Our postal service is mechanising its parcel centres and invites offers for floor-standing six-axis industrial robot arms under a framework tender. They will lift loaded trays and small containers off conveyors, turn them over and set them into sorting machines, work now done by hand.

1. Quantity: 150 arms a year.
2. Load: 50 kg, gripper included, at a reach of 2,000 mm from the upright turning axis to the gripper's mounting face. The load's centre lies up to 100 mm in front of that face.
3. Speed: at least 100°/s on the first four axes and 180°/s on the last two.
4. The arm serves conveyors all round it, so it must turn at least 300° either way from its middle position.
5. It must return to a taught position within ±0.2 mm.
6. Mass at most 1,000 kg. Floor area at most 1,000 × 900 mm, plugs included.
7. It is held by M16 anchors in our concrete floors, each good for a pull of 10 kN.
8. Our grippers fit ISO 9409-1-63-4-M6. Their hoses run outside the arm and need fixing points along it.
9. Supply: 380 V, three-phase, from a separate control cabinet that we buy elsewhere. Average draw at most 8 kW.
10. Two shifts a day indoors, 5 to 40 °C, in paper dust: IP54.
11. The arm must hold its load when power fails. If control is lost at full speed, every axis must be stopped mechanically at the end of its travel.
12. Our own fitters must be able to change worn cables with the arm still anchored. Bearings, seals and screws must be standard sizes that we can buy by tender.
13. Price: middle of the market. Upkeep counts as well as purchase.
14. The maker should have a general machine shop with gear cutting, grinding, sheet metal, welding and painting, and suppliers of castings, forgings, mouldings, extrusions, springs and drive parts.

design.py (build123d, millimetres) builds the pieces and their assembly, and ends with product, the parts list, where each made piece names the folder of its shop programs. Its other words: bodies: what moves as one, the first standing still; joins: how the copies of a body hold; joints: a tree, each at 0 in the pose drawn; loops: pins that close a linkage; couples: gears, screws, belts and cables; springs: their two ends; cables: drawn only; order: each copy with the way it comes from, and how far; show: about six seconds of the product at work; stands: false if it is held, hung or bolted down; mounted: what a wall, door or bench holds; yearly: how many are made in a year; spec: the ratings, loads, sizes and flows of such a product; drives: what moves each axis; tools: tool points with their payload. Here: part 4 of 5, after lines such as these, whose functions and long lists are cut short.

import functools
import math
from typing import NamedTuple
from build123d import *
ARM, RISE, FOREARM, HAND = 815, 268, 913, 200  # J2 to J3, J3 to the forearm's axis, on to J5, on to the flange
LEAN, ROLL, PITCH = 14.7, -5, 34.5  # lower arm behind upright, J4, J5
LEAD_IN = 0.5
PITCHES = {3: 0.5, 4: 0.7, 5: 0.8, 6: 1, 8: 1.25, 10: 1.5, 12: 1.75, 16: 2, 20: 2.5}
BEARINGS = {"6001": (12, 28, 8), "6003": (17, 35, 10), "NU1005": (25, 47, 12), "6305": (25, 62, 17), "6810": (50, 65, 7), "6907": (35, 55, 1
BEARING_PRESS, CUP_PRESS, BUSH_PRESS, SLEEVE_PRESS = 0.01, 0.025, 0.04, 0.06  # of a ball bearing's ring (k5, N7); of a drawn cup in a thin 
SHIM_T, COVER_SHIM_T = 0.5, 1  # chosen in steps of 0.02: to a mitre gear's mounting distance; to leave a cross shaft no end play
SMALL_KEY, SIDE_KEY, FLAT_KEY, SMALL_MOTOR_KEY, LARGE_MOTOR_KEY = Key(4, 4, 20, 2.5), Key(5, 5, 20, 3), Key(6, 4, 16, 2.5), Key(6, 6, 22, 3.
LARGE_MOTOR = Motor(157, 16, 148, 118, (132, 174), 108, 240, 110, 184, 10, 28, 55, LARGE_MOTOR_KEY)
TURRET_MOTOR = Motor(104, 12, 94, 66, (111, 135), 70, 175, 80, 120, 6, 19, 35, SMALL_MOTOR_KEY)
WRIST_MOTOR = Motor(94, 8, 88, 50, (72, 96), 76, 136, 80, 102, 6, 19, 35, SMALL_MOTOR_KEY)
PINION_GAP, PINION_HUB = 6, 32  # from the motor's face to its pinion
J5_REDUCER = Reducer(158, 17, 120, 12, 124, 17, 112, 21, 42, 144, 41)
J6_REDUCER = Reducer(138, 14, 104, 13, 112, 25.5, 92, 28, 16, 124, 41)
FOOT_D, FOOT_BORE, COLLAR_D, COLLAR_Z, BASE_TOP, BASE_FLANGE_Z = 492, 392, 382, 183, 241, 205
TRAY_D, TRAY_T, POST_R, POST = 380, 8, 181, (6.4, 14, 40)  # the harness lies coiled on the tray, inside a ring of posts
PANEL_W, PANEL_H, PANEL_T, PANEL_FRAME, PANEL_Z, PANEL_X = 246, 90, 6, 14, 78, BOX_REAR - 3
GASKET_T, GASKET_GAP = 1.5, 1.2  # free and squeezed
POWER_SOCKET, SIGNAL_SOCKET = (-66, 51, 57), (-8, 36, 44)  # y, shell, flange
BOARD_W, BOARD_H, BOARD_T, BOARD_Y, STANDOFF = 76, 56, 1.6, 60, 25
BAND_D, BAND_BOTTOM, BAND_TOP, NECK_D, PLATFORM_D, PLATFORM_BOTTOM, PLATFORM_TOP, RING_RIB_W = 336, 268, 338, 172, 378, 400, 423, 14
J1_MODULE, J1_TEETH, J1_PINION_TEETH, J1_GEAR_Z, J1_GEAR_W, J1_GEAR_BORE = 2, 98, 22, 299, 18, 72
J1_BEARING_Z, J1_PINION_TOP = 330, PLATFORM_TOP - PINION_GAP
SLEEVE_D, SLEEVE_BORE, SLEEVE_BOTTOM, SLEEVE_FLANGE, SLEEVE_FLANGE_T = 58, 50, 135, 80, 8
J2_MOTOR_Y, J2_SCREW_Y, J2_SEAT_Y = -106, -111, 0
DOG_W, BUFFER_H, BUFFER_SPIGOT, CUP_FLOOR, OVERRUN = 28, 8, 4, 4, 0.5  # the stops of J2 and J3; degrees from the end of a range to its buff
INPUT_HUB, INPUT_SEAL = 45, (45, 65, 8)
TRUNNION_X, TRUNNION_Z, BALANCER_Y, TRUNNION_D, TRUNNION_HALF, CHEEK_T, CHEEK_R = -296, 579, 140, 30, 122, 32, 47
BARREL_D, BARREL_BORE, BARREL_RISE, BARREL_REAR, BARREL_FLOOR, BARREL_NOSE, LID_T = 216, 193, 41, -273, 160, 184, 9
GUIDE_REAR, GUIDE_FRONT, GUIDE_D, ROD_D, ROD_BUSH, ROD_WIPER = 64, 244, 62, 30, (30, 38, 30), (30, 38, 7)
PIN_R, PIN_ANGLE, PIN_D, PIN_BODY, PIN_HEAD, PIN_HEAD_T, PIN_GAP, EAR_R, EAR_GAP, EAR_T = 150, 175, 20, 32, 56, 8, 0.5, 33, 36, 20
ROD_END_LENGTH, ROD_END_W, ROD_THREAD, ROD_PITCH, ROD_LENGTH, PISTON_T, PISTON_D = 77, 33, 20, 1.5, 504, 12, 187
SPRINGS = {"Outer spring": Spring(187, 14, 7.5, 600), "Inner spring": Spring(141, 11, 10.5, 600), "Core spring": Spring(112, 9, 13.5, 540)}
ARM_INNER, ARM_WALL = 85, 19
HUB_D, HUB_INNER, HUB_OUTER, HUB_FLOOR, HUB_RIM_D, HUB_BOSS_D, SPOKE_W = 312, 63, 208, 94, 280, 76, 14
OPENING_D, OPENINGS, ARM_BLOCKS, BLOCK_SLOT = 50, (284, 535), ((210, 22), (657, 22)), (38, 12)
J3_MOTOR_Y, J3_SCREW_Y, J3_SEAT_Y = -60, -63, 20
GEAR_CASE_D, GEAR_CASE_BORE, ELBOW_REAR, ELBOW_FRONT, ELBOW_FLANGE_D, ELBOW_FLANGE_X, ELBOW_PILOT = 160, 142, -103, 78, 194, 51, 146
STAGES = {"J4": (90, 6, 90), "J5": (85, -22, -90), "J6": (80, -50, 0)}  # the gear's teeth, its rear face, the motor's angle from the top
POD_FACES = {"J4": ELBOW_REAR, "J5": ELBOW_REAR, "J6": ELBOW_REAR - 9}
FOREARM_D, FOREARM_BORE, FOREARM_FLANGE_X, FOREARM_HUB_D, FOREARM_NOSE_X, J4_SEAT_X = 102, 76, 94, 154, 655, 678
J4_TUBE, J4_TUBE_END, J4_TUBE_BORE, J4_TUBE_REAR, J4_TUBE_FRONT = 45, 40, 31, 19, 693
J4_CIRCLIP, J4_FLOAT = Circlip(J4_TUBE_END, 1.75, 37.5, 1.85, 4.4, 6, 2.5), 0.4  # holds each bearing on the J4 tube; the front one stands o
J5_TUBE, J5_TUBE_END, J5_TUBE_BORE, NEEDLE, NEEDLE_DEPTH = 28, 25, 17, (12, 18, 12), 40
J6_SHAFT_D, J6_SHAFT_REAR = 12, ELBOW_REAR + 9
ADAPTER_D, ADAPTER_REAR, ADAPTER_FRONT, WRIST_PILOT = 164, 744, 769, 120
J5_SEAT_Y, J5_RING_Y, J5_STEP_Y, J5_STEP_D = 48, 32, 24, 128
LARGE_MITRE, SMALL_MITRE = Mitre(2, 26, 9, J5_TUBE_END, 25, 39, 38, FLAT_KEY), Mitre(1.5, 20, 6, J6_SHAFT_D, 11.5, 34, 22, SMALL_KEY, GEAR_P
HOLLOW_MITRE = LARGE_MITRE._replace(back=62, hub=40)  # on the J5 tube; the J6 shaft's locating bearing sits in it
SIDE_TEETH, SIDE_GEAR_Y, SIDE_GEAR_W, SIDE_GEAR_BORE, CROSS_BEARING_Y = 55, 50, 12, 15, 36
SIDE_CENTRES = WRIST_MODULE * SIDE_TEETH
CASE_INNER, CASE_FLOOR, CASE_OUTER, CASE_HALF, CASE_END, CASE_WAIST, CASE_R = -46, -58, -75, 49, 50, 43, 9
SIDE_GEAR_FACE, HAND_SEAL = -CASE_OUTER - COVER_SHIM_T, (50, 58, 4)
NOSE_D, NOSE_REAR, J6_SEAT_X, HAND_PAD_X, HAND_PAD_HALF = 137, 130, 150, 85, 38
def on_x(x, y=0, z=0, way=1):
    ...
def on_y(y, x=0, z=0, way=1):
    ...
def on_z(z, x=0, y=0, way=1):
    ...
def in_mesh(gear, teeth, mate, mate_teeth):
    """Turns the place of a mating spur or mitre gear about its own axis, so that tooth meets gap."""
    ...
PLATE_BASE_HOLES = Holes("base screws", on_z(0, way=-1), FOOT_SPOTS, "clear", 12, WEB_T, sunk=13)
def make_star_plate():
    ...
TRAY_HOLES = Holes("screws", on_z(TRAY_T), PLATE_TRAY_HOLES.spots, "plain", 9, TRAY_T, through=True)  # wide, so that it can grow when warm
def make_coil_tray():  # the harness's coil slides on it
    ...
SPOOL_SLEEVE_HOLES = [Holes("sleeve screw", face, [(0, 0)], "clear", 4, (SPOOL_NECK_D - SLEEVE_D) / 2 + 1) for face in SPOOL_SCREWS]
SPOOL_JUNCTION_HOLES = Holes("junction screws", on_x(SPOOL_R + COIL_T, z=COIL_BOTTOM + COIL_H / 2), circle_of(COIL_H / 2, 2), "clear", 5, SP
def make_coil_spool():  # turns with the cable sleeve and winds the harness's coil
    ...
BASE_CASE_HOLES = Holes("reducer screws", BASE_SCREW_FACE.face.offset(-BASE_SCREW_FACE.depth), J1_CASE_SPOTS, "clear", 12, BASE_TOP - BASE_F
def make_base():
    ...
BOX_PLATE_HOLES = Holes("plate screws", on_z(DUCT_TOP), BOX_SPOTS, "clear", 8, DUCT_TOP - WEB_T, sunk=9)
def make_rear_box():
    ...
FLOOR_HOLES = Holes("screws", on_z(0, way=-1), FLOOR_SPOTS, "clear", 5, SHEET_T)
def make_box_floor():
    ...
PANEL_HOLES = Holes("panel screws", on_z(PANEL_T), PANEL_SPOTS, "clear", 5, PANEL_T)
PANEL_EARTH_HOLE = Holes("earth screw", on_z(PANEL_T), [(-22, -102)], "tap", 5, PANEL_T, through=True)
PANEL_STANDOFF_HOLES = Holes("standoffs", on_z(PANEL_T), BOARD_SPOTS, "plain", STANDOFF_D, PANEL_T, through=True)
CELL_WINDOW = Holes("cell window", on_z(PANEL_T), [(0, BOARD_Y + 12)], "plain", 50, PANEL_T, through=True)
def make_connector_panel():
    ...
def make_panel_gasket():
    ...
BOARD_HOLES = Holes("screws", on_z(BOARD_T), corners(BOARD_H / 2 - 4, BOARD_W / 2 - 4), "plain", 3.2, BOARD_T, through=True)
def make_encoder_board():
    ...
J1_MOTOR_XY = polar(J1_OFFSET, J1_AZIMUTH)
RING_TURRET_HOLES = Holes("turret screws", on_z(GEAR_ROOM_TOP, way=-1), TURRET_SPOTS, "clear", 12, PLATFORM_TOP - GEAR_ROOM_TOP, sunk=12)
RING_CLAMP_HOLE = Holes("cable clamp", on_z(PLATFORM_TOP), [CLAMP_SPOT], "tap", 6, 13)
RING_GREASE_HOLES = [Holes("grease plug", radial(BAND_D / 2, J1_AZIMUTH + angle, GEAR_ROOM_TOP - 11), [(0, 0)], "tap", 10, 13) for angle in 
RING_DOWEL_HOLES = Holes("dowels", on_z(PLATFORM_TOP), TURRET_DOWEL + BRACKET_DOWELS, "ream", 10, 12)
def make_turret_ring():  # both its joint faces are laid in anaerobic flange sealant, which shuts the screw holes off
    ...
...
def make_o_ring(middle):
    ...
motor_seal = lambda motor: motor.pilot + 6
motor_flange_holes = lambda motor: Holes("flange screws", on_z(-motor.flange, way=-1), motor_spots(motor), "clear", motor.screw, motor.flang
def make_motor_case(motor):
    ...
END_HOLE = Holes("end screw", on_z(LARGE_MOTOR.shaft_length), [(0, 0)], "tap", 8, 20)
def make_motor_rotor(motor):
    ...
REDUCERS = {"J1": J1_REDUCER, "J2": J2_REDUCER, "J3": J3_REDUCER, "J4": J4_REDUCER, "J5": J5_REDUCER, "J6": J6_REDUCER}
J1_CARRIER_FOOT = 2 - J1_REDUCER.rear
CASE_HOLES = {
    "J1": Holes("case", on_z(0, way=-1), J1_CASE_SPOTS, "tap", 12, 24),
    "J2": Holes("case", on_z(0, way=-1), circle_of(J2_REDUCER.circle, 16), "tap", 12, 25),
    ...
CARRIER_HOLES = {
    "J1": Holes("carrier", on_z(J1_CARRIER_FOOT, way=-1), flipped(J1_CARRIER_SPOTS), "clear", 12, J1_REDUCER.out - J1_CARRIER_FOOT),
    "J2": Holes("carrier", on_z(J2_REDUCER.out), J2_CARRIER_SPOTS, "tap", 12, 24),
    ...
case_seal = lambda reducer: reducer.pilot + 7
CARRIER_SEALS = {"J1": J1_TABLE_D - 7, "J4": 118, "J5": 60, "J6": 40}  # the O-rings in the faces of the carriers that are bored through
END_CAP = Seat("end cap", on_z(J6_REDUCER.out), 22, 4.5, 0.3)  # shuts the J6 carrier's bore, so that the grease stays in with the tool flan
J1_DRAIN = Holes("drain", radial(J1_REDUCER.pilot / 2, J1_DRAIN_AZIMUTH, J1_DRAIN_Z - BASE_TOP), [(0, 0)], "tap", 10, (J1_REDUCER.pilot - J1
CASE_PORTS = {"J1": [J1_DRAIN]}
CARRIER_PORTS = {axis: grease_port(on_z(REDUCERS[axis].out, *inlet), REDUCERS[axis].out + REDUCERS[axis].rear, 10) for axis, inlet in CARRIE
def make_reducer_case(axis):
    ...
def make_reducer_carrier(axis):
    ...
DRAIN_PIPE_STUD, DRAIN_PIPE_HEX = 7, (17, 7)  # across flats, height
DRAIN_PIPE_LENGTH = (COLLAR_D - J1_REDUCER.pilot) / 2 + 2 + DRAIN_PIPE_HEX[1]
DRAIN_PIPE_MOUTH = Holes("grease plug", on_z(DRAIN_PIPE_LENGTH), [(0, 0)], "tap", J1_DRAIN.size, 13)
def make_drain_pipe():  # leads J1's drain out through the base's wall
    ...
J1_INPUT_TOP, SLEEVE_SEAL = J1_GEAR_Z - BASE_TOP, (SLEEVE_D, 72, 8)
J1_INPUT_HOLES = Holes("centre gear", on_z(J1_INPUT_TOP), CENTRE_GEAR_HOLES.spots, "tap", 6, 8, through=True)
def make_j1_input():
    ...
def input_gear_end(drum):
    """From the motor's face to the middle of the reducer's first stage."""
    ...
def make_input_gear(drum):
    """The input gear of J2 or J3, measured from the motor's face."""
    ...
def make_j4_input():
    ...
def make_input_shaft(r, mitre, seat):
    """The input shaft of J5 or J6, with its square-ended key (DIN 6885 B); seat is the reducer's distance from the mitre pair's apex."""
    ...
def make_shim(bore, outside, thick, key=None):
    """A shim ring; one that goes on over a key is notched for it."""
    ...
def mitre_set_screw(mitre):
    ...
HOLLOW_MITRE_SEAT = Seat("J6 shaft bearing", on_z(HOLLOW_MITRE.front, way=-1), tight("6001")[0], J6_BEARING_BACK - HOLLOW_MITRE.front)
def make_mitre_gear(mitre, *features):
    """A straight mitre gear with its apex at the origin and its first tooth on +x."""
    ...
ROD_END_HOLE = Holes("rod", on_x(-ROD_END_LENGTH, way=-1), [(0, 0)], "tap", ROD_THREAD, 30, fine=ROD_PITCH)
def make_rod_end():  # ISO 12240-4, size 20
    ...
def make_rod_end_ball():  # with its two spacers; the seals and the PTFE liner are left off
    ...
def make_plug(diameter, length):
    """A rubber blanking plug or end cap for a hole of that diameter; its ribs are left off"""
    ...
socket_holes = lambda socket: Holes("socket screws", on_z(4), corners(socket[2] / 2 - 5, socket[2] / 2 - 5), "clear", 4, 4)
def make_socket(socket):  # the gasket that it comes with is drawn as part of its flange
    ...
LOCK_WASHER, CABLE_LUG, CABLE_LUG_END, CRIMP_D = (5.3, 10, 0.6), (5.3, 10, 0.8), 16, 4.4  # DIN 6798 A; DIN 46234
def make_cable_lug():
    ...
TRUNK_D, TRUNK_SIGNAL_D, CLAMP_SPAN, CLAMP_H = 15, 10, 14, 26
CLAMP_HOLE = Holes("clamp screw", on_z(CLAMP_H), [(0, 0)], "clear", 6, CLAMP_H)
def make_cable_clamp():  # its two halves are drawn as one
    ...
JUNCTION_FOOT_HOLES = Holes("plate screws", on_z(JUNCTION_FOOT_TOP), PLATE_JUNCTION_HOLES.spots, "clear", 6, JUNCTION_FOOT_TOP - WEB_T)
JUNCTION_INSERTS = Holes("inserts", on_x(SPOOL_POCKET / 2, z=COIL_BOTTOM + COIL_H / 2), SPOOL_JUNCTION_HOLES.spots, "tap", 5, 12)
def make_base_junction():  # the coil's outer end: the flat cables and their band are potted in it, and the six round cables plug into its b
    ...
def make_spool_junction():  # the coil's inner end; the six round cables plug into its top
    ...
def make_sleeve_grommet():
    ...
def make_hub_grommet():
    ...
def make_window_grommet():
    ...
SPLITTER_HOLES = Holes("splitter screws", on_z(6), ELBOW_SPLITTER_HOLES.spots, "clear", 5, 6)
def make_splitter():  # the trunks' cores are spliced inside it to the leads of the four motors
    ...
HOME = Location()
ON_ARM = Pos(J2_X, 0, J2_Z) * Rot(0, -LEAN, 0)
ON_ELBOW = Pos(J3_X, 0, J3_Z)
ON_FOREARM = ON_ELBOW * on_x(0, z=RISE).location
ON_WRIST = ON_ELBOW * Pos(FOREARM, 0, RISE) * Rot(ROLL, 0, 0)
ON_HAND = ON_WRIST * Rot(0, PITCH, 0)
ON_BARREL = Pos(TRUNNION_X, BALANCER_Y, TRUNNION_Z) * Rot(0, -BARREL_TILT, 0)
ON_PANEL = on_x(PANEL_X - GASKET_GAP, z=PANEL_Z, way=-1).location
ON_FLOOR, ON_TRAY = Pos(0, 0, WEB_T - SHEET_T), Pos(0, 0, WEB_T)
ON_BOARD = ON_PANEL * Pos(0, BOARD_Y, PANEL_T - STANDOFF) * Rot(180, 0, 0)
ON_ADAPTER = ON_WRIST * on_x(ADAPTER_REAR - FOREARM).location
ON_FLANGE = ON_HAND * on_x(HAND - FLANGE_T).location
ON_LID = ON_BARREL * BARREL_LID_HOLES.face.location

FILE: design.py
on_rod = lambda x: ON_BARREL * on_x(x, z=BARREL_RISE).location
ON_SPRINGS, ON_NIPPLE = on_rod(SPRING_REAR), ON_BARREL * BARREL_NIPPLE_HOLE.face.location
ON_PISTON = ON_SPRINGS * Pos(0, 0, -PISTON_T)
ON_CAPS = [TURRET_CHEEK.location, BRACKET_CHEEK.location * Rot(0, 0, 180 / 7)]
ON_PIN = ON_ARM * ARM_EAR.offset(PIN_GAP).location
ON_DRAIN_PIPE = Pos(0, 0, BASE_TOP) * J1_DRAIN.face.location
ON_POSTS = [ON_TRAY * place for place in TRAY_HOLES.places()]
ON_SPLITTER = ON_ELBOW * ELBOW_SPLITTER_HOLES.face.location
ON_SOCKETS = [ON_PANEL * Pos(0, socket[0], PANEL_T) for socket in (POWER_SOCKET, SIGNAL_SOCKET)]
ON_CLAMPS = [RING_CLAMP_HOLE.places()[0] * Rot(0, 0, 90), *[ON_ARM * holes.places()[0] for holes in ARM_CLAMP_HOLES]]
up = lambda place, height: place * Pos(0, 0, height)
turn = lambda place, angle: place * Rot(0, 0, angle)
ON_EARTHS = [ON_PANEL * up(PANEL_EARTH_HOLE.places()[0], -PANEL_T) * Rot(180, 0, 0), ON_ELBOW * ELBOW_EARTH_HOLE.places()[0], ON_ARM * ARM_EARTH_HOLE.places()[0]]
ON_LUGS = [up(place, LOCK_WASHER[2]) for place in ON_EARTHS]
ON_CUPS = {axis: [link * holes.face.location for holes in stop.holes()] for axis, stop, link in (("J2", J2_STOP, HOME), ("J3", J3_STOP, ON_ELBOW))}
BUFFERS = {f"{axis} buffer": (stop, [up(place, stop.cup_length) for place in ON_CUPS[axis]]) for axis, stop in (("J2", J2_STOP), ("J3", J3_STOP))}

CASES = {
    "J1": Pos(0, 0, BASE_TOP), "J2": J2_DRUM.at(J2_SEAT_Y).location, "J3": ON_ELBOW * J3_DRUM.at(J3_SEAT_Y).location,
    "J4": up(ON_FOREARM, J4_SEAT_X), "J5": ON_WRIST * on_y(J5_SEAT_Y).location, "J6": ON_HAND * on_x(J6_SEAT_X).location,
}
CARRIERS = {**CASES, "J2": turn(CASES["J2"], -LEAN), "J3": turn(CASES["J3"], -LEAN), "J4": turn(CASES["J4"], ROLL), "J5": turn(CASES["J5"], PITCH)}
MOTORS = {
    "J1": (TURRET_MOTOR, turn(on_z(PLATFORM_TOP, *J1_MOTOR_XY, -1).location, -90)),
    "J2": (LARGE_MOTOR, turn(J2_DRUM.at(J2_MOTOR_Y).location, -90)),
    "J3": (LARGE_MOTOR, turn(ON_ELBOW * J3_DRUM.at(J3_MOTOR_Y).location, -90)),
    **{stage: (WRIST_MOTOR, turn(ON_ELBOW * pod(stage, POD_FACES[stage]).location, 180 + STAGES[stage][2])) for stage in STAGES},
}

# The gear trains, each set in mesh from its output back to its motor.
CENTRE_GEAR = Pos(0, 0, J1_GEAR_Z)
J5_MITRE = up(CASES["J5"], -J5_SEAT_Y)
J6_MITRE = up(CASES["J6"], SIDE_CENTRES - J6_SEAT_X)
OUTER_CROSS = in_mesh(J6_MITRE, SMALL_MITRE.teeth, ON_HAND * on_y(0, SIDE_CENTRES, way=-1).location, SMALL_MITRE.teeth)
INNER_CROSS = in_mesh(OUTER_CROSS, SIDE_TEETH, ON_WRIST * on_y(0, way=-1).location, SIDE_TEETH)
TOWARD_ELBOW = ON_WRIST * on_x(0, way=-1).location
J5_SHAFT_MITRE = in_mesh(J5_MITRE, LARGE_MITRE.teeth, TOWARD_ELBOW, LARGE_MITRE.teeth)
J6_SHAFT_MITRE = in_mesh(INNER_CROSS, SMALL_MITRE.teeth, TOWARD_ELBOW, SMALL_MITRE.teeth)
SHAFTS = {"J4": ON_FOREARM, **{stage: up(mitre * Rot(180, 0, 0), -FOREARM) for stage, mitre in (("J5", J5_SHAFT_MITRE), ("J6", J6_SHAFT_MITRE))}}
GEARS = {stage: up(SHAFTS[stage], STAGES[stage][1]) for stage in STAGES}
ROTORS = {
    "J1": in_mesh(CENTRE_GEAR, J1_TEETH, MOTORS["J1"][1], J1_PINION_TEETH), "J2": MOTORS["J2"][1], "J3": MOTORS["J3"][1],
    **{stage: in_mesh(GEARS[stage], STAGES[stage][0], MOTORS[stage][1], PINIONS[stage].teeth) for stage in STAGES},
}
ON_PINIONS = {axis: up(ROTORS[axis], PINION_GAP) for axis in PINIONS}
in_seat = lambda link, seat, width: up(link * seat.face.location, -seat.depth + width) * Rot(180, 0, 0)
key_in = lambda shaft, key, diameter, height: shaft * on_x(diameter / 2 - key.sunk, z=height).location
dowels_in = lambda link, holes, length: [up(link * place, -holes.depth + 0.5) for place in holes.places()]
set_screw_in = lambda hub, holes, bore, length: up(hub * holes.places()[0], bore / 2 + length - math.hypot(*tuple(holes.face.origin)[:2]))

# name: ((bore, outside, width), places), under the end screws of the input gears
SEAL_WASHERS = {
    "Input seal washer": ((8.7, 13, 1), [up(ROTORS[axis], input_gear_end(drum)) for axis, drum in (("J2", J2_DRUM), ("J3", J3_DRUM))]),
}
INPUT_WASHER_T = SEAL_WASHERS["Input seal washer"][0][2]
# name: (size, length, where the heads bear); class 12.9. All screws and set screws are set with thread locker, the grease plugs with thread sealant
fixing = lambda link, holes, length: (holes.size, length, [link * place for place in holes.places()])

SCREWS = {
    "Base screw": fixing(HOME, PLATE_BASE_HOLES, 30),
    "Box screw": fixing(HOME, BOX_PLATE_HOLES, 90),
    "Floor screw": fixing(ON_FLOOR, FLOOR_HOLES, 12),
    "Tray screw": (6, 60, [up(place, POST[2]) for place in ON_POSTS]),
    "Spool screw": (4, 12, [holes.places()[0] for holes in SPOOL_SLEEVE_HOLES]),
    "Spool junction screw": fixing(HOME, SPOOL_JUNCTION_HOLES, 25),
    "Base junction screw": fixing(HOME, JUNCTION_FOOT_HOLES, 30),
    "Cup screw": (6, 16, [up(place, CUP_FLOOR) for places in ON_CUPS.values() for place in places]),
    "Panel screw": fixing(ON_PANEL, PANEL_HOLES, 16),
    "Socket screw": (4, 10, [place * head for place, socket in zip(ON_SOCKETS, (POWER_SOCKET, SIGNAL_SOCKET)) for head in socket_holes(socket).places()]),
    "Earth screw": (5, 8, [up(place, CABLE_LUG[2]) for place in ON_LUGS]),
    "Board screw": (3, 8, [ON_BOARD * place for place in BOARD_HOLES.places()]),
    "J1 case screw": fixing(HOME, BASE_CASE_HOLES, 55),
    "J1 carrier screw": fixing(CARRIERS["J1"], CARRIER_HOLES["J1"], 140),
    "Centre gear screw": fixing(CENTRE_GEAR, CENTRE_GEAR_HOLES, 20),
    "Turret screw": fixing(HOME, RING_TURRET_HOLES, 110),
    "Bracket screw": fixing(HOME, BRACKET_FOOT_HOLES, 45),
    "J1 motor screw": fixing(MOTORS["J1"][1], motor_flange_holes(TURRET_MOTOR), 20),
    "J2 case screw": fixing(HOME, J2_DRUM.case_holes(), 130),
    "J2 motor screw": fixing(MOTORS["J2"][1], motor_flange_holes(LARGE_MOTOR), 30),
    "J2 end screw": (8, 90, [up(ROTORS["J2"], input_gear_end(J2_DRUM) + INPUT_WASHER_T)]),
    "J2 carrier screw": fixing(ON_ARM, ARM_J2_HOLES, 45),
    "Trunnion screw": (6, 20, [place * head for place in ON_CAPS for head in CAP_HOLES.places()]),
    "Lid screw": fixing(ON_LID, LID_HOLES, 16),
    "Pin screw": fixing(ON_PIN, PIN_HOLES, 16),
    "J3 case screw": fixing(ON_ELBOW, J3_DRUM.case_holes(), 100),
    "J3 motor screw": fixing(MOTORS["J3"][1], motor_flange_holes(LARGE_MOTOR), 30),
    "J3 end screw": (8, 60, [up(ROTORS["J3"], input_gear_end(J3_DRUM) + INPUT_WASHER_T)]),
    "J3 carrier screw": fixing(ON_ARM, ARM_J3_HOLES, 60),
    "Wrist motor screw": (6, 16, [MOTORS[stage][1] * head for stage in STAGES for head in motor_flange_holes(WRIST_MOTOR).places()]),
    "Splitter screw": fixing(ON_SPLITTER, SPLITTER_HOLES, 12),
    "Clamp screw": (6, 35, [place * CLAMP_HOLE.places()[0] for place in ON_CLAMPS]),
    "Forearm screw": fixing(ON_FOREARM, FOREARM_REAR_HOLES, 30),
    "J4 case screw": fixing(ON_FOREARM, FOREARM_FRONT_HOLES, 35),
    "J4 carrier screw": fixing(ON_ADAPTER, ADAPTER_CARRIER_HOLES, 30),
    "Wrist screw": fixing(ON_WRIST, WRIST_FLANGE_HOLES, 25),
    "J5 case screw": fixing(CASES["J5"], CASE_HOLES["J5"], 16),
    "J5 carrier screw": fixing(ON_HAND, TILT_CARRIER_HOLES, 16),
    "Tilt arm screw": fixing(ON_HAND, TILT_HAND_HOLES, 35),
    "Cover screw": fixing(ON_HAND, COVER_HOLES, 16),
    "J6 case screw": fixing(CASES["J6"], CASE_HOLES["J6"], 25),
    "Flange screw": fixing(ON_FLANGE, FLANGE_CARRIER_HOLES, 16),
}
SMALL_MITRES = [J6_SHAFT_MITRE, INNER_CROSS, OUTER_CROSS, J6_MITRE]
LARGE_MITRES = [(J5_SHAFT_MITRE, HOLLOW_MITRE), (J5_MITRE, LARGE_MITRE)]
SET_SCREWS = {
    "Pinion set screw": (6, 6, [set_screw_in(ON_PINIONS[axis], PINIONS[axis].set_screw(), WRIST_MOTOR.shaft, 6) for axis in PINIONS]),
    "Gear set screw": (6, 8, [set_screw_in(GEARS[stage], WHEELS[stage].set_screw, 2 * WHEELS[stage].key.top(WHEELS[stage].bore), 8) for stage in STAGES]),
    "Large mitre set screw": (5, 6, [set_screw_in(place, mitre_set_screw(mitre), mitre.shaft, 6) for place, mitre in LARGE_MITRES]),
    "Wrist plug": (8, 8, [link * holes.places(-0.5)[0] for link, holes in ((ON_FOREARM, FOREARM_PORT[1]), (ON_ADAPTER, ADAPTER_PORT[1]), (ON_WRIST, WRIST_GREASE_HOLE), (ON_HAND, HAND_GREASE_HOLE))]),
    "Grease plug": (10, 10, [
        *J2_DRUM.grease_holes().places(), *[ON_ELBOW * place for place in J3_DRUM.grease_holes().places() + ELBOW_GREASE_HOLES.places()], *[holes.places(-0.5)[0] for holes in RING_GREASE_HOLES],
        *[link * holes.places(-0.5)[0] for link, holes in (
            (HOME, J2_DRUM.drain()[1]), (ON_ELBOW, J3_DRUM.drain()[1]), (CARRIERS["J2"], CARRIER_PORTS["J2"][1]), (CARRIERS["J3"], CARRIER_PORTS["J3"][1]), (ON_DRAIN_PIPE, DRAIN_PIPE_MOUTH),
        )],
    ]),
    "Lid plug": (12, 12, [ON_LID * LID_JACK_HOLE.places(-0.5)[0]]),
}
DOWELS = {
    "Turret dowel": (10, 20, dowels_in(HOME, RING_DOWEL_HOLES, 20)),
    "Tilt arm dowel": (6, 16, dowels_in(ON_HAND, HAND_TILT_DOWELS, 16)),
    "Cover dowel": (4, 14, dowels_in(ON_HAND, HAND_COVER_DOWELS, 14)),
    "Forearm dowel": (8, 20, dowels_in(ON_ELBOW, ELBOW_DOWEL_HOLE, 20)),
    "Wrist dowel": (6, 16, dowels_in(ON_ADAPTER, ADAPTER_DOWEL_HOLE, 16)),
}
# name: (size, places)
ROLLING_BEARINGS = {
    "J1 pinion bearing": ("6907", [Pos(*J1_MOTOR_XY, J1_BEARING_Z)]),
    "Elbow bearing": ("6001", [in_seat(ON_ELBOW, seat, 8) for seat in (ELBOW_POD_SEATS + ELBOW_SHAFT_SEATS)[::2]]),
    "J4 tube bearing": ("6908", [up(SHAFTS["J4"], start) for start, _ in J4_JOURNALS]),
    "J5 rear bearing": ("NU1005", [GEARS["J4"]]),
    "J5 front bearing": ("6305", [up(TOWARD_ELBOW, J5_BEARING_FRONT + k * BEARINGS["6305"][2]) for k in (0, 1)]),
    "J6 front bearing": ("6001", [in_seat(J5_SHAFT_MITRE, HOLLOW_MITRE_SEAT, 8)]),
    "Cross shaft bearing": ("6003", [up(place, CROSS_BEARING_Y) for place in (INNER_CROSS, OUTER_CROSS)]),
    "Cover bearing": ("6001", [up(place, -CASE_OUTER) for place in (INNER_CROSS, OUTER_CROSS)]),
    "Hand bearing": ("6810", [in_seat(ON_HAND, HAND_SIDE_SEATS[0], 7)]),
}
# name: ((bore, outside, width), places)
LIP_SEALS = {
    "Sleeve seal": (SLEEVE_SEAL, [up(CASES["J1"], J1_CARRIER_FOOT)]),
    "Input seal": (INPUT_SEAL, [in_seat(link, drum.motor_seats()[1], INPUT_SEAL[2]) for link, drum in ((HOME, J2_DRUM), (ON_ELBOW, J3_DRUM))]),
    "Adapter seal": (ADAPTER_SEAL, [up(ON_ADAPTER, ADAPTER_T + ADAPTER_SPIGOT - 8 + ADAPTER_SEAL[2]) * Rot(180, 0, 0)]),  # its lip faces the J4 reducer's grease
    "Hand seal": (HAND_SEAL, [ON_HAND * on_y(CASE_INNER - LEAD_IN, way=-1).location]),
    "Rod wiper": (ROD_WIPER, [on_rod(WIPER_X)]),
}
BUSHES = {
    "Trunnion bush": (TRUNNION_BUSH, [in_seat(ON_BARREL, seat, TRUNNION_BUSH[2]) for seat in BARREL_TRUNNION_SEATS]),
    "Rod bush": (ROD_BUSH, [on_rod(x) for x in (GUIDE_REAR, WIPER_X - ROD_BUSH[2])]),
    "Needle bearing": (NEEDLE, [in_seat(SHAFTS["J5"], seat, NEEDLE[2]) for seat in J5_TUBE_SEATS]),
}
# name: ((bore, outside, thickness), the key that it passes, places)
SHIMS = {
    "Small mitre shim": ((SMALL_MITRE.shaft, 17, SHIM_T), SMALL_KEY, [up(place, SMALL_MITRE.back) for place in SMALL_MITRES]),
    "Large mitre shim": ((LARGE_MITRE.shaft, 35, SHIM_T), FLAT_KEY, [up(place, mitre.back) for place, mitre in LARGE_MITRES]),
    "Cover shim": ((BEARINGS["6001"][0], 17, COVER_SHIM_T), None, [up(place, SIDE_GEAR_FACE) for place in (INNER_CROSS, OUTER_CROSS)]),
    "Backing ring": (BACKING_RING, None, [up(SHAFTS["J5"], J5_JOURNALS[1][0])]),
}
# name: (middle diameter, places)
O_SUNK = O_GROOVE[1] / 2
O_RINGS = {
    **{f"{axis} case O-ring": (case_seal(REDUCERS[axis]), [up(CASES[axis], O_SUNK)]) for axis in REDUCERS},
    **{f"{axis} carrier O-ring": (middle, [up(CARRIERS[axis], REDUCERS[axis].out - O_SUNK)]) for axis, middle in CARRIER_SEALS.items()},
    "Forearm O-ring": (ELBOW_PILOT + O_CORD, [up(ON_FOREARM, ELBOW_FRONT - O_SUNK)]),
    "Wrist O-ring": (WRIST_PILOT + O_CORD, [up(ON_ADAPTER, ADAPTER_T + O_SUNK)]),
    "Large motor O-ring": (motor_seal(LARGE_MOTOR), [up(MOTORS[axis][1], -O_SUNK) for axis in ("J2", "J3")]),
    "Small motor O-ring": (motor_seal(WRIST_MOTOR), [up(MOTORS[axis][1], -O_SUNK) for axis in PINIONS]),
}
FLAT_KEYS = [*[key_in(SHAFTS["J4"], FLAT_KEY, J4_TUBE_END, z) for z in J4_KEYS], *[key_in(SHAFTS["J5"], FLAT_KEY, J5_TUBE_END, z) for z in J5_KEYS]]
SMALL_KEYS = [*[key_in(SHAFTS["J6"], SMALL_KEY, J6_SHAFT_D, z) for z in J6_KEYS], *[key_in(shaft, *CROSS_KEYS[0]) for shaft in (INNER_CROSS, OUTER_CROSS)]]
SIDE_KEYS = [key_in(shaft, *CROSS_KEYS[1]) for shaft in (INNER_CROSS, OUTER_CROSS)]
J4_CIRCLIPS = [up(SHAFTS["J4"], height) for height in (J4_JOURNALS[0][0] - J4_CIRCLIP.thick, J4_JOURNALS[1][1])]
ARM_PLUGS = [ON_ARM * plane.location for z in OPENINGS for plane in (on_y(ARM_INNER + 3, z=z, way=-1), on_y(arm_outer_face(z) - 4, z=z))]


def copies(piece, places):
    return [place * piece for place in places]


def screws(name):
    return copies(make_screw(*SCREWS[name][:2]), SCREWS[name][2])


def set_screws(name):
    return copies(make_set_screw(*SET_SCREWS[name][:2]), SET_SCREWS[name][2])


def dowels(name):
    return copies(make_dowel(*DOWELS[name][:2]), DOWELS[name][2])


def inner_rings(name):
    size, places = ROLLING_BEARINGS[name]
    return copies(make_inner_ring(*BEARINGS[size], size.startswith("NU")), places)


def outer_rings(name):
    return copies(make_outer_ring(*BEARINGS[ROLLING_BEARINGS[name][0]]), ROLLING_BEARINGS[name][1])


def lip_seals(name):
    return copies(make_lip_seal(*LIP_SEALS[name][0]), LIP_SEALS[name][1])


def bushes(name):
    (bore, outside, width), places = BUSHES[name]
    return copies(make_ring(bore, outside + {"Rod bush": BUSH_PRESS, "Trunnion bush": BEARING_PRESS}.get(name, 0), width), places)


def shims(name):
    size, key, places = SHIMS[name]
    return copies(make_shim(*size, key), places)


def buffers(name):
    return copies(make_buffer(BUFFERS[name][0]), BUFFERS[name][1])


def seal_washers(name):
    return copies(make_ring(*SEAL_WASHERS[name][0]), SEAL_WASHERS[name][1])


def o_rings(name):
    return copies(make_o_ring(O_RINGS[name][0]), O_RINGS[name][1])


if __name__ == "__main__":
    assembly = Compound(children=[
        HOME * make_star_plate(),  # Star plate-1
        HOME * make_base(),  # Base-1
        HOME * make_rear_box(),  # Rear box-1
        ON_FLOOR * make_box_floor(),  # Box floor-1
        ON_TRAY * make_coil_tray(),  # Coil tray-1
        *copies(make_ring(*POST), ON_POSTS),  # Coil post
        HOME * make_coil_spool(),  # Coil spool-1
        HOME * make_spool_junction(),  # Spool junction-1
        HOME * make_base_junction(),  # Base junction-1
        ON_PANEL * make_connector_panel(),  # Connector panel-1
        up(ON_PANEL, -(GASKET_GAP + GASKET_T) / 2) * make_panel_gasket(),  # Panel gasket-1
        ON_BOARD * make_encoder_board(),  # Encoder board-1
        HOME * make_turret_ring(),  # Turret ring-1
        Pos(0, 0, PLATFORM_TOP) * make_cable_sleeve(),  # Cable sleeve-1
        CENTRE_GEAR * make_centre_gear(),  # Centre gear-1
        ON_PINIONS["J1"] * make_j1_pinion(),  # J1 pinion-1
        HOME * make_turret(),  # Turret-1
        HOME * make_balancer_bracket(),  # Balancer bracket-1
        ON_BARREL * make_balancer_barrel(),  # Balancer barrel-1
        ON_LID * make_balancer_lid(),  # Balancer lid-1
        ON_PISTON * make_spring_plate(),  # Spring plate-1
        on_rod(ROD_REAR) * make_balancer_rod(),  # Balancer rod-1
        ON_SPRINGS * make_outer_spring(),  # Outer spring-1
        ON_SPRINGS * make_inner_spring(),  # Inner spring-1
        ON_SPRINGS * make_core_spring(),  # Core spring-1
        ON_BARREL * Pos(PIN_REACH, 0, BARREL_RISE) * make_rod_end(),  # Rod end-1
        ON_ARM * on_y(BALANCER_Y, *PIN_ON_ARM).location * make_rod_end_ball(),  # Rod end ball-1
        on_rod(ROD_REAR + ROD_LENGTH) * make_stop_collar(),  # Stop collar-1
        up(ON_PISTON, NUT_ROOM) * Rot(180, 0, 0) * make_rod_nut(),  # Rod nut-1
        ON_NIPPLE * make_grease_nipple(),  # Grease nipple-1
        *copies(make_trunnion_cap(), ON_CAPS),  # Trunnion cap
        ON_PIN * make_rod_pin(),  # Rod pin-1

        ON_ARM * make_lower_arm(),  # Lower arm-1
        ON_ELBOW * make_elbow(),  # Elbow-1
        ON_PINIONS["J4"] * make_j4_pinion(),  # J4 pinion-1
        ON_PINIONS["J5"] * make_j5_pinion(),  # J5 pinion-1
        ON_PINIONS["J6"] * make_j6_pinion(),  # J6 pinion-1
        GEARS["J4"] * make_j4_gear(),  # J4 gear-1
        GEARS["J5"] * make_j5_gear(),  # J5 gear-1
        GEARS["J6"] * make_j6_gear(),  # J6 gear-1
        SHAFTS["J4"] * make_j4_tube(),  # J4 tube-1
        SHAFTS["J5"] * make_j5_tube(),  # J5 tube-1
        SHAFTS["J6"] * make_j6_shaft(),  # J6 shaft-1
        *copies(make_shaft_collar(), [up(J6_SHAFT_MITRE, J6_BEARING_BACK), up(GEARS["J6"], -SHAFT_COLLAR[2])]),  # Shaft collar
        ON_FOREARM * make_forearm(),  # Forearm-1
        ON_ADAPTER * make_adapter_ring(),  # Adapter ring-1
        up(ON_FOREARM, J5_BEARING_X - SPACER_LENGTH) * make_bearing_sleeve(),  # Bearing sleeve-1
        ON_WRIST * make_wrist_body(),  # Wrist body-1
        ON_HAND * make_hand_housing(),  # Hand housing-1
        ON_HAND * make_side_cover(),  # Side cover-1
        ON_HAND * make_tilt_arm(),  # Tilt arm-1
        *copies(make_cross_shaft(), [INNER_CROSS, OUTER_CROSS]),  # Cross shaft
        *copies(make_side_gear(), [up(place, SIDE_GEAR_FACE) * Rot(180, 0, 0) for place in (INNER_CROSS, OUTER_CROSS)]),  # Side gear
        ON_FLANGE * make_tool_flange(),  # Tool flange-1
        MOTORS["J1"][1] * make_motor_case(TURRET_MOTOR),  # Turret motor-1
        ROTORS["J1"] * make_motor_rotor(TURRET_MOTOR),  # Turret motor rotor-1
        *copies(make_motor_case(LARGE_MOTOR), [MOTORS[axis][1] for axis in ("J2", "J3")]),  # Arm motor
        *copies(make_motor_rotor(LARGE_MOTOR), [ROTORS[axis] for axis in ("J2", "J3")]),  # Arm motor rotor
        *copies(make_motor_case(WRIST_MOTOR), [MOTORS[stage][1] for stage in STAGES]),  # Wrist motor
        *copies(make_motor_rotor(WRIST_MOTOR), [ROTORS[stage] for stage in STAGES]),  # Wrist motor rotor
        CASES["J1"] * make_reducer_case("J1"),  # J1 reducer case-1
        CARRIERS["J1"] * make_reducer_carrier("J1"),  # J1 reducer carrier-1
        CASES["J2"] * make_reducer_case("J2"),  # J2 reducer case-1
        CARRIERS["J2"] * make_reducer_carrier("J2"),  # J2 reducer carrier-1
        CASES["J3"] * make_reducer_case("J3"),  # J3 reducer case-1
        CARRIERS["J3"] * make_reducer_carrier("J3"),  # J3 reducer carrier-1
        CASES["J4"] * make_reducer_case("J4"),  # J4 reducer case-1
        CARRIERS["J4"] * make_reducer_carrier("J4"),  # J4 reducer carrier-1
        CASES["J5"] * make_reducer_case("J5"),  # J5 reducer case-1
        CARRIERS["J5"] * make_reducer_carrier("J5"),  # J5 reducer carrier-1
        CASES["J6"] * make_reducer_case("J6"),  # J6 reducer case-1
        CARRIERS["J6"] * make_reducer_carrier("J6"),  # J6 reducer carrier-1
        CASES["J1"] * make_j1_input(),  # J1 reducer input-1
        ROTORS["J2"] * make_input_gear(J2_DRUM),  # J2 reducer input-1
        ROTORS["J3"] * make_input_gear(J3_DRUM),  # J3 reducer input-1
        CASES["J4"] * make_j4_input(),  # J4 reducer input-1
        CASES["J5"] * make_input_shaft(J5_REDUCER, LARGE_MITRE, J5_SEAT_Y),  # J5 reducer input-1
        CASES["J6"] * make_input_shaft(J6_REDUCER, SMALL_MITRE, J6_SEAT_X - SIDE_CENTRES),  # J6 reducer input-1
        J5_SHAFT_MITRE * make_mitre_gear(HOLLOW_MITRE, mitre_set_screw(HOLLOW_MITRE), HOLLOW_MITRE_SEAT),  # Hollow mitre gear-1
        J5_MITRE * make_mitre_gear(LARGE_MITRE, mitre_set_screw(LARGE_MITRE)),  # Large mitre gear-1
        *copies(make_mitre_gear(SMALL_MITRE), SMALL_MITRES),  # Small mitre gear
        *copies(make_key(FLAT_KEY), FLAT_KEYS),  # Flat key
        *copies(make_key(SMALL_KEY), SMALL_KEYS),  # Small key
        *copies(make_key(SIDE_KEY), SIDE_KEYS),  # Side key
        *shims("Small mitre shim"),  # Small mitre shim
        *shims("Large mitre shim"),  # Large mitre shim
        *shims("Cover shim"),  # Cover shim
        *shims("Backing ring"),  # Backing ring
        *copies(make_j2_crush_cup(), ON_CUPS["J2"]),  # J2 crush cup
        *copies(make_j3_crush_cup(), ON_CUPS["J3"]),  # J3 crush cup
        *buffers("J2 buffer"),  # J2 buffer
        *buffers("J3 buffer"),  # J3 buffer
        ON_SOCKETS[0] * make_socket(POWER_SOCKET),  # Power socket-1
        ON_SOCKETS[1] * make_socket(SIGNAL_SOCKET),  # Signal socket-1
        *copies(make_standoff(), [ON_PANEL * place * Rot(180, 0, 0) for place in PANEL_STANDOFF_HOLES.places()]),  # Standoff
        *copies(make_ring(*LOCK_WASHER), ON_EARTHS),  # Earth lock washer
        *seal_washers("Input seal washer"),  # Input seal washer
        *copies(make_cable_lug(), ON_LUGS),  # Earth lug
        *copies(make_cable_clamp(), ON_CLAMPS),  # Cable clamp
        Pos(0, 0, PLATFORM_TOP + SLEEVE_FLANGE_T - GROMMET_T - 2) * make_sleeve_grommet(),  # Sleeve grommet-1
        ON_ARM * Pos(0, HUB_WINDOW_Y, HUB_RIM_D / 2 + 2) * make_hub_grommet(),  # Hub grommet-1
        ON_ARM * on_y(TOP_WINDOW_Y, z=TOP_WINDOW_Z).location * make_window_grommet(),  # Window grommet-1
        ON_SPLITTER * make_splitter(),  # Harness splitter-1
        *copies(make_plug(OPENING_D, 11), ARM_PLUGS),  # Arm plug
        ON_PANEL * CELL_WINDOW.places()[0] * make_plug(CELL_WINDOW.size, PANEL_T),  # Cell plug-1
        up(CARRIERS["J6"], J6_REDUCER.out - LEAD_IN) * make_plug(END_CAP.d, END_CAP.depth - LEAD_IN),  # J6 end cap-1
        ON_DRAIN_PIPE * make_drain_pipe(),  # Drain pipe-1
        *inner_rings("J1 pinion bearing"),  # J1 pinion bearing inner
        *outer_rings("J1 pinion bearing"),  # J1 pinion bearing outer
        *inner_rings("Elbow bearing"),  # Elbow bearing inner
        *outer_rings("Elbow bearing"),  # Elbow bearing outer
        *inner_rings("J4 tube bearing"),  # J4 tube bearing inner
        *outer_rings("J4 tube bearing"),  # J4 tube bearing outer
        *copies(make_circlip(J4_CIRCLIP), J4_CIRCLIPS),  # J4 tube circlip
        *inner_rings("J5 rear bearing"),  # J5 rear bearing inner
        *outer_rings("J5 rear bearing"),  # J5 rear bearing outer
        *inner_rings("J5 front bearing"),  # J5 front bearing inner
        *outer_rings("J5 front bearing"),  # J5 front bearing outer
        *inner_rings("J6 front bearing"),  # J6 front bearing inner
        *outer_rings("J6 front bearing"),  # J6 front bearing outer
        *inner_rings("Cross shaft bearing"),  # Cross shaft bearing inner
        *outer_rings("Cross shaft bearing"),  # Cross shaft bearing outer
        *inner_rings("Cover bearing"),  # Cover bearing inner
        *outer_rings("Cover bearing"),  # Cover bearing outer
        *inner_rings("Hand bearing"),  # Hand bearing inner
        *outer_rings("Hand bearing"),  # Hand bearing outer
        *lip_seals("Sleeve seal"),  # Sleeve seal
        *lip_seals("Input seal"),  # Input seal
        *lip_seals("Adapter seal"),  # Adapter seal
        *lip_seals("Hand seal"),  # Hand seal
        *lip_seals("Rod wiper"),  # Rod wiper
        *bushes("Trunnion bush"),  # Trunnion bush
        *bushes("Rod bush"),  # Rod bush
        *bushes("Needle bearing"),  # Needle bearing
        *o_rings("J1 case O-ring"),  # J1 case O-ring
        *o_rings("J2 case O-ring"),  # J2 case O-ring
        *o_rings("J3 case O-ring"),  # J3 case O-ring
        *o_rings("J4 case O-ring"),  # J4 case O-ring
        *o_rings("J5 case O-ring"),  # J5 case O-ring
        *o_rings("J6 case O-ring"),  # J6 case O-ring
        *o_rings("J1 carrier O-ring"),  # J1 carrier O-ring
        *o_rings("J4 carrier O-ring"),  # J4 carrier O-ring
        *o_rings("J5 carrier O-ring"),  # J5 carrier O-ring
        *o_rings("J6 carrier O-ring"),  # J6 carrier O-ring
        *o_rings("Forearm O-ring"),  # Forearm O-ring
        *o_rings("Wrist O-ring"),  # Wrist O-ring
        *o_rings("Large motor O-ring"),  # Large motor O-ring
        *o_rings("Small motor O-ring"),  # Small motor O-ring
        *dowels("Turret dowel"),  # Turret dowel
        *dowels("Tilt arm dowel"),  # Tilt arm dowel
        *dowels("Cover dowel"),  # Cover dowel
        *dowels("Forearm dowel"),  # Forearm dowel
        *dowels("Wrist dowel"),  # Wrist dowel
        *set_screws("Pinion set screw"),  # Pinion set screw
        *set_screws("Gear set screw"),  # Gear set screw
        *set_screws("Large mitre set screw"),  # Large mitre set screw
        *set_screws("Wrist plug"),  # Wrist plug
        *set_screws("Grease plug"),  # Grease plug
        *set_screws("Lid plug"),  # Lid plug
        *screws("Base screw"),  # Base screw
        *screws("Box screw"),  # Box screw
        *screws("Floor screw"),  # Floor screw
        *screws("Tray screw"),  # Tray screw
        *screws("Spool screw"),  # Spool screw
        *screws("Spool junction screw"),  # Spool junction screw
        *screws("Base junction screw"),  # Base junction screw
        *screws("Cup screw"),  # Cup screw
        *screws("Panel screw"),  # Panel screw
        *screws("Socket screw"),  # Socket screw
        *screws("Earth screw"),  # Earth screw
        *screws("Board screw"),  # Board screw
        *screws("J1 case screw"),  # J1 case screw
        *screws("J1 carrier screw"),  # J1 carrier screw
        *screws("Centre gear screw"),  # Centre gear screw
        *screws("Turret screw"),  # Turret screw
        *screws("Bracket screw"),  # Bracket screw
        *screws("J1 motor screw"),  # J1 motor screw
        *screws("J2 case screw"),  # J2 case screw
        *screws("J2 motor screw"),  # J2 motor screw
        *screws("J2 end screw"),  # J2 end screw
        *screws("J2 carrier screw"),  # J2 carrier screw
        *screws("Trunnion screw"),  # Trunnion screw
        *screws("Lid screw"),  # Lid screw
        *screws("Pin screw"),  # Pin screw
        *screws("J3 case screw"),  # J3 case screw
        *screws("J3 motor screw"),  # J3 motor screw
        *screws("J3 end screw"),  # J3 end screw
        *screws("J3 carrier screw"),  # J3 carrier screw
        *screws("Wrist motor screw"),  # Wrist motor screw
        *screws("Splitter screw"),  # Splitter screw
        *screws("Clamp screw"),  # Clamp screw
        *screws("Forearm screw"),  # Forearm screw
        *screws("J4 case screw"),  # J4 case screw
        *screws("J4 carrier screw"),  # J4 carrier screw
        *screws("Wrist screw"),  # Wrist screw
        *screws("J5 case screw"),  # J5 case screw
        *screws("J5 carrier screw"),  # J5 carrier screw
        *screws("Tilt arm screw"),  # Tilt arm screw
        *screws("Cover screw"),  # Cover screw
        *screws("J6 case screw"),  # J6 case screw
        *screws("Flange screw"),  # Flange screw
    ])


# ================================================================ the product
ORANGE, BLACK, BLACKENED, STEEL = "#f7540f paint", "#2c2a29 paint", "blackened steel", "steel"
DUCTILE, GEAR_STEEL, C45, S235, CUP_ALLOY = "ductile iron", "alloy steel 42CrMo4", "steel C45", "mild steel S235", "aluminium 6063-T6"
COUNTS = {name: len(row[-1]) for table in (SCREWS, SET_SCREWS, DOWELS, LIP_SEALS, SEAL_WASHERS, BUSHES, SHIMS, BUFFERS, O_RINGS) for name, row in table.items()}
COUNTS |= {"Coil post": len(ON_POSTS), "J4 tube circlip": len(J4_CIRCLIPS), **{f"{axis} crush cup": len(places) for axis, places in ON_CUPS.items()}}


def made(name, material, finish, *holes, threads=()):
    planned = [thread for pattern in holes for thread in pattern.threads()] + list(threads)
    return {name: {"folder": name.lower().replace(" ", "_"), "material": material, "finish": finish, **({"threads": planned} if planned else {})}}


def bought(name, what, finish, grams, *holes, material="steel"):
    tapped = [thread for pattern in holes if pattern.kind == "tap" for thread in pattern.threads()]
    return {name: {"bought": what, "finish": finish, "material": material, "grams": grams, **({"threads": tapped} if tapped else {})}}


def motor_unit(name, what, case, rotor, *holes):
    what = f"AC servo motor {what}, with shaft seal, 24 V spring brake, absolute encoder and winding thermistor"
    return bought(name, what, BLACK, case) | bought(f"{name} rotor", what, STEEL, rotor, *holes)


def reducer_unit(axis, what, finish, case, carrier, drive, *holes):
    what = f"{what}, {REDUCERS[axis].ratio}:1, with main bearings and output seal"
    return {
        **bought(f"{axis} reducer case", what, finish, case, CASE_HOLES[axis], *CASE_PORTS.get(axis, [])),
        **bought(f"{axis} reducer carrier", what, STEEL, carrier, CARRIER_HOLES[axis], *CARRIER_PORTS.get(axis, [])), **bought(f"{axis} reducer input", what, STEEL, drive, *holes),
    }


def stud(size, start, end, fine=0):
    return {"male": True, "d": size, "pitch": fine or PITCHES[size], "from": (0, 0, start), "to": (0, 0, end)}


def of(name, *numbers):
    """Copies of a piece: those with these numbers, or all."""
    return [f"{name}-{k}" for k in numbers or range(1, COUNTS.get(name, 1) + 1)]


def every(*names):
    return [copy for name in names for copy in of(name)]


sizes = lambda numbers: "x".join(f"{n:g}" for n in numbers)
mitre_name = lambda mitre: f"ground mitre gear module {mitre.module}, {mitre.teeth} teeth, bore {mitre.shaft}, case-hardened"
bearing_kind = lambda size: f"cylindrical roller bearing {size}" if size.startswith("NU") else f"ball bearing {size}-2RS"
bearing_name = lambda size: f"BEARING {size}" if size < "63" else f"{bearing_kind(size)}, {sizes(BEARINGS[size])}"
ROD_END = "rod end ISO 12240-4 size 20, M20x1.5 female, maintenance-free: PTFE-lined and sealed (2RS), 31 kN dynamic, with spacers"
SEAL_KINDS = {"Hand seal": "narrow lip seal G", "Rod wiper": "metal-cased wiper ring"}
PIECES = {
    **made("Star plate", S235, BLACK), **made("Base", "cast iron", BLACK), **made("Rear box", "cast iron", BLACK), **made("Box floor", S235, BLACK), **made("Coil tray", "acetal (POM)", "black plastic"),
    **made("Connector panel", S235, "zinc steel"), **made("Panel gasket", "rubber NBR", "black rubber"), **made("Encoder board", "FR4", "green"),
    **made("Turret ring", DUCTILE, ORANGE), **made("Cable sleeve", C45, BLACKENED), **made("Centre gear", GEAR_STEEL, STEEL), **made("J1 pinion", GEAR_STEEL, STEEL),
    **made("Turret", DUCTILE, ORANGE), **made("Balancer bracket", DUCTILE, ORANGE), **made("Balancer barrel", DUCTILE, ORANGE), **made("Balancer lid", S235, ORANGE),
    **made("Spring plate", C45, BLACKENED), **made("Outer spring", "spring steel", BLACKENED), **made("Inner spring", "spring steel", BLACKENED), **made("Core spring", "spring steel", BLACKENED),
    **made("Balancer rod", GEAR_STEEL, "chrome", threads=[stud(ROD_THREAD, ROD_LENGTH + ROD_RELIEF, ROD_LENGTH + ROD_STUD, ROD_PITCH), stud(ROD_THREAD, -ROD_RELIEF, -ROD_TAIL, ROD_PITCH)]),
    **made("Trunnion cap", C45, BLACKENED), **made("Rod pin", C45, BLACKENED),
    **made("Lower arm", DUCTILE, ORANGE), **made("Elbow", DUCTILE, ORANGE), **made("Forearm", DUCTILE, ORANGE),
    **{name: piece for stage in STAGES for kind in ("pinion", "gear") for name, piece in made(f"{stage} {kind}", GEAR_STEEL, STEEL).items()},
    **made("J4 tube", C45, STEEL), **made("J5 tube", C45, STEEL), **made("J6 shaft", "hardened shaft steel", STEEL),
    **made("Adapter ring", C45, ORANGE), **made("Bearing sleeve", S235, STEEL), **made("Shaft collar", C45, STEEL), **made("Wrist body", DUCTILE, ORANGE),
    **made("Hand housing", DUCTILE, ORANGE), **made("Side cover", "aluminium 6061-T6", ORANGE), **made("Tilt arm", DUCTILE, ORANGE),
    **made("Cross shaft", GEAR_STEEL, STEEL), **made("Side gear", GEAR_STEEL, STEEL),
    **made("Tool flange", C45, BLACKENED),
    **made("Coil spool", "acetal (POM)", "black plastic"), **made("Stop collar", C45, BLACKENED, STOP_COLLAR_THREAD), **made("J2 crush cup", CUP_ALLOY, "aluminium"), **made("J3 crush cup", CUP_ALLOY, "aluminium"),
    **motor_unit("Turret motor", "400 V 2 kW at 3000 rpm, 6.4 N m at 4.7 A, 4500 rpm at most", 5600, 1200),
    **motor_unit("Arm motor", "400 V 4.5 kW at 3000 rpm, 18 N m at standstill and 13 A, 4000 rpm at most", 15500, 5000, END_HOLE),
    **motor_unit("Wrist motor", "400 V 1 kW at 3000 rpm, 3.2 N m at 2.3 A, 4000 rpm at most", 3300, 700),
    **reducer_unit("J1", "hollow cycloidal reducer 1960 N m", BLACK, 17000, 33000, 2900, J1_INPUT_HOLES),
    **reducer_unit("J2", "cycloidal reducer 3136 N m", BLACKENED, 16500, 34000, 1200),
    **reducer_unit("J3", "cycloidal reducer 1225 N m", BLACKENED, 8500, 11000, 900),
    **reducer_unit("J4", "hollow cycloidal reducer 412 N m", BLACKENED, 4800, 5200, 700),
    **reducer_unit("J5", "flat cycloidal reducer 185 N m", ORANGE, 1400, 1900, 350),
    **reducer_unit("J6", "cycloidal reducer 167 N m", BLACKENED, 1400, 1800, 110),
    **bought("Hollow mitre gear", f"{mitre_name(HOLLOW_MITRE)}, long hub counterbored 28 N6", STEEL, 230, mitre_set_screw(HOLLOW_MITRE)),
    **bought("Large mitre gear", mitre_name(LARGE_MITRE), STEEL, 130, mitre_set_screw(LARGE_MITRE)), **bought("Small mitre gear", mitre_name(SMALL_MITRE), STEEL, 55),
    **bought("Flat key", f"parallel key DIN 6885-3 {sizes(FLAT_KEY[:3])}", STEEL, 3), **bought("Small key", f"parallel key DIN 6885 A {sizes(SMALL_KEY[:3])}", STEEL, 2),
    **bought("Side key", f"parallel key DIN 6885 A {sizes(SIDE_KEY[:3])}", STEEL, 4),
    "J4 tube circlip": {"bought": f"circlip DIN 471 {sizes(J4_CIRCLIP[:2])}", "material": "spring steel", "finish": BLACKENED},
    "Rod nut": {"bought": f"ISO10511 M{ROD_THREAD}x{ROD_PITCH}"},
    "Grease nipple": {"bought": "grease nipple DIN 71412 A M6", "material": "steel", "finish": "zinc steel", "threads": [stud(BARREL_NIPPLE_HOLE.size, 0, -NIPPLE_STUD)]},
    **{name: {"bought": f"push-in stop buffer {stop.buffer}x{BUFFER_H}, polyurethane 95 Shore A on a steel core", "material": "TPU", "finish": "black rubber"} for name, (stop, _) in BUFFERS.items()},
    **{name: {"bought": f"precision shim ring {sizes(size)}{', with key notch' * bool(key)}", "material": "steel", "finish": STEEL} for name, (size, key, _) in SHIMS.items()},
    **bought("Rod end", ROD_END, "zinc steel", 300, ROD_END_HOLE), **bought("Rod end ball", ROD_END, STEEL, 70),
    "Drain pipe": {"bought": f"hexagon extension nipple M10 x {DRAIN_PIPE_LENGTH:g}", "material": "steel", "finish": BLACKENED, "threads": [stud(J1_DRAIN.size, 0, -DRAIN_PIPE_STUD), *DRAIN_PIPE_MOUTH.threads()]},
    **bought("Power socket", "keyed panel socket, shell 32, 500 V, 35 crimp contacts: 7 of 23 A (45 A for seconds) and 28 of 13 A (25 A), IP67", "nickel", 220, material="aluminium"),
    **bought("Signal socket", "keyed panel socket, 26 poles, 50 V 3 A, IP67", "nickel", 100, material="aluminium"),
    **bought("Earth lock washer", "serrated lock washer DIN 6798 A 5.3", "zinc steel", 0.3), **bought("Earth lug", "ring cable lug DIN 46234 5-2.5", "tin", 1, material="copper"),
    **bought("Cable clamp", f"twin cable clamp {TRUNK_D}/{TRUNK_SIGNAL_D}, M6", "black plastic", 25, material="PP"),
    **bought("Harness splitter", "potted harness splitter with keyed plugs, 630 V 40 A, IP67", "black plastic", 260, material="PA6"),
    **bought("Base junction", "potted flat-cable end with six keyed sockets and foot, 630 V 40 A, IP67", "black plastic", 330, material="PA6"),
    **bought("Spool junction", "potted flat-cable end with six keyed sockets and M5 inserts, 630 V 40 A, IP67", "black plastic", 300, JUNCTION_INSERTS, material="PA6"),
    **bought("Coil post", f"plastic spacer {sizes(POST)}", "black plastic", 6, material="PA6"),
    **bought("Sleeve grommet", f"split multi-cable grommet {SLEEVE_BORE} with strain relief", "black rubber", 25, material="rubber NBR"),
    **bought("Hub grommet", f"split twin cable grommet {sizes(HUB_WINDOW)}", "black rubber", 60, material="rubber NBR"),
    **bought("Window grommet", f"split twin cable grommet {sizes(TOP_WINDOW)}, slanted entry", "black rubber", 60, material="rubber NBR"),
    **bought("J6 end cap", f"sealing end cap VK {END_CAP.d}x{END_CAP.depth - LEAD_IN:g}, NBR on a steel cup", "black rubber", 3, material="rubber NBR"),
    **bought("Arm plug", f"rubber blanking plug {OPENING_D}", "black rubber", 12, material="rubber NBR"),
    **bought("Cell plug", f"rubber blanking plug {CELL_WINDOW.size}x{PANEL_T}", "black rubber", 9, material="rubber NBR"),
    **bought("Standoff", f"blind self-clinching standoff M3x{STANDOFF}", "zinc steel", 2, STANDOFF_HOLE),
    **{f"{name} {ring}": {"bought": bearing_name(size), "finish": STEEL} for name, (size, _) in ROLLING_BEARINGS.items() for ring in ("inner", "outer")},
    **{name: {"bought": f"{SEAL_KINDS.get(name, 'lip seal DIN 3760 A')} {sizes(size)} NBR", "material": "rubber NBR", "finish": "black rubber"} for name, (size, _) in LIP_SEALS.items()},

    "Rod bush": {"bought": f"oil-filled sintered bronze bush ISO 2795 {sizes(ROD_BUSH)}", "material": "phosphor bronze", "finish": "bronze"},
    "Trunnion bush": {"bought": f"spherical plain bearing ISO 12240-1 GE 30 UK-2RS, PTFE-lined, {sizes(TRUNNION_BUSH)}", "material": "steel", "finish": STEEL},
    **{name: {"bought": f"bonded sealing washer {sizes(size)}", "material": "steel", "finish": "zinc steel"} for name, (size, _) in SEAL_WASHERS.items()},
    "Needle bearing": {"bought": f"drawn cup needle bearing HK1212, {sizes(NEEDLE)}", "material": "steel", "finish": STEEL},
    **{name: {"bought": f"ORING {middle - O_CORD}x{O_CORD}", "material": "rubber NBR"} for name, (middle, _) in O_RINGS.items()},
    **{name: {"bought": f"ISO2338 {size}x{length}"} for name, (size, length, _) in DOWELS.items()},
    **{name: {"bought": f"ISO4026 M{size}x{length}", "finish": BLACKENED} for name, (size, length, _) in SET_SCREWS.items()},
    **{name: {"bought": f"ISO4762 M{size}x{length}", "finish": BLACKENED} for name, (size, length, _) in SCREWS.items()},
}

inner = lambda name, *numbers: [f"{name} inner-{k}" for k in numbers or (1,)]
outer = lambda name, *numbers: [f"{name} outer-{k}" for k in numbers or (1,)]
BODIES = {
    "base": ["Star plate-1"],
    "turret": [
        *every("Turret ring", "Cable sleeve", "Sleeve grommet", "Turret", "Balancer bracket", "Turret dowel", "Turret screw", "Bracket screw", "Trunnion screw"), *of("Trunnion cap", 1, 2),
        *every("J1 reducer carrier", "J1 carrier screw", "J1 carrier O-ring", "Turret motor", "J1 motor screw"), *outer("J1 pinion bearing"), "Small motor O-ring-1",
        *every("J2 reducer case", "J2 case screw", "J2 case O-ring", "J2 motor screw"), "Arm motor-1", "Large motor O-ring-1", "Input seal-1", *of("Grease plug", 1, 2, 7, 8, 9), "Cable clamp-1", "Clamp screw-1",
        *every("Coil spool", "Spool screw", "Spool junction", "Spool junction screw", "J2 crush cup", "J2 buffer"), *of("Cup screw", 1, 2),
    ],
    "lower arm": [
        *every("Lower arm", "J2 reducer carrier", "J2 carrier screw", "J3 reducer carrier", "J3 carrier screw", "Rod pin", "Rod end ball", "Pin screw", "Hub grommet", "Window grommet"),
        *of("Grease plug", 11, 12), *of("Arm plug", 1, 2, 3, 4), *of("Cable clamp", 2, 3), *of("Clamp screw", 2, 3), "Earth lock washer-3", "Earth lug-3", "Earth screw-3",
    ],
    "upper arm": [
        *every("Elbow", "J3 reducer case", "J3 case screw", "J3 case O-ring", "J3 motor screw", "Wrist motor screw", "Harness splitter", "Splitter screw"),
        "Earth lock washer-2", "Earth lug-2", "Earth screw-2", "Arm motor-2", "Large motor O-ring-2", "Input seal-2", *of("Wrist motor", 1, 2, 3), *of("Small motor O-ring", 2, 3, 4), *of("Grease plug", 3, 4, 5, 6, 10), *outer("Elbow bearing", 1, 2, 3, 4),
        *every("Forearm", "Forearm O-ring", "Forearm dowel", "Forearm screw", "J4 reducer case", "J4 case screw", "J4 case O-ring"), "Wrist plug-1", *outer("J4 tube bearing", 1, 2),
        *every("J3 crush cup", "J3 buffer"), *of("Cup screw", 3, 4),
    ],
    "wrist": [
        *every("J4 reducer carrier", "Adapter ring", "J4 carrier screw", "Adapter seal", "Bearing sleeve", "Wrist O-ring", "Wrist body", "Wrist screw", "J5 reducer case", "J5 case screw", "J5 case O-ring"),
        *every("J4 carrier O-ring", "Wrist dowel"), *outer("J5 front bearing", 1, 2), *outer("Cross shaft bearing"), *inner("Hand bearing"), *of("Wrist plug", 2, 3),
    ],
    "hand": [
        *every("Hand housing", "Side cover", "Cover screw", "Cover dowel", "Tilt arm", "Tilt arm screw", "Tilt arm dowel", "J5 reducer carrier", "J5 carrier screw", "J6 reducer case", "J6 case screw", "J6 case O-ring"),
        *outer("Hand bearing"), *outer("Cross shaft bearing", 2), *outer("Cover bearing", 1, 2), "J5 carrier O-ring-1", "Hand seal-1", "Wrist plug-4",
    ],
    "flange": every("J6 reducer carrier", "J6 carrier O-ring", "J6 end cap", "Tool flange", "Flange screw"),
    "barrel": every("Balancer barrel", "Balancer lid", "Lid screw", "Lid plug", "Trunnion bush", "Rod bush", "Rod wiper", "Grease nipple", *SPRINGS),
    "rod": every("Balancer rod", "Spring plate", "Rod nut", "Stop collar", "Rod end"),
    "J1 centre gear": every("J1 reducer input", "Centre gear", "Centre gear screw", "Sleeve seal"),
    "J1 rotor": ["Turret motor rotor-1", "J1 pinion-1", "Pinion set screw-1", *inner("J1 pinion bearing")],
    "J2 rotor": ["Arm motor rotor-1", "Input seal washer-1", *every("J2 reducer input", "J2 end screw")],
    "J3 rotor": ["Arm motor rotor-2", "Input seal washer-2", *every("J3 reducer input", "J3 end screw")],
    **{f"{stage} rotor": [f"Wrist motor rotor-{k}", f"{stage} pinion-1", f"Pinion set screw-{k + 1}", *inner("Elbow bearing", k)] for k, stage in enumerate(STAGES, 1)},
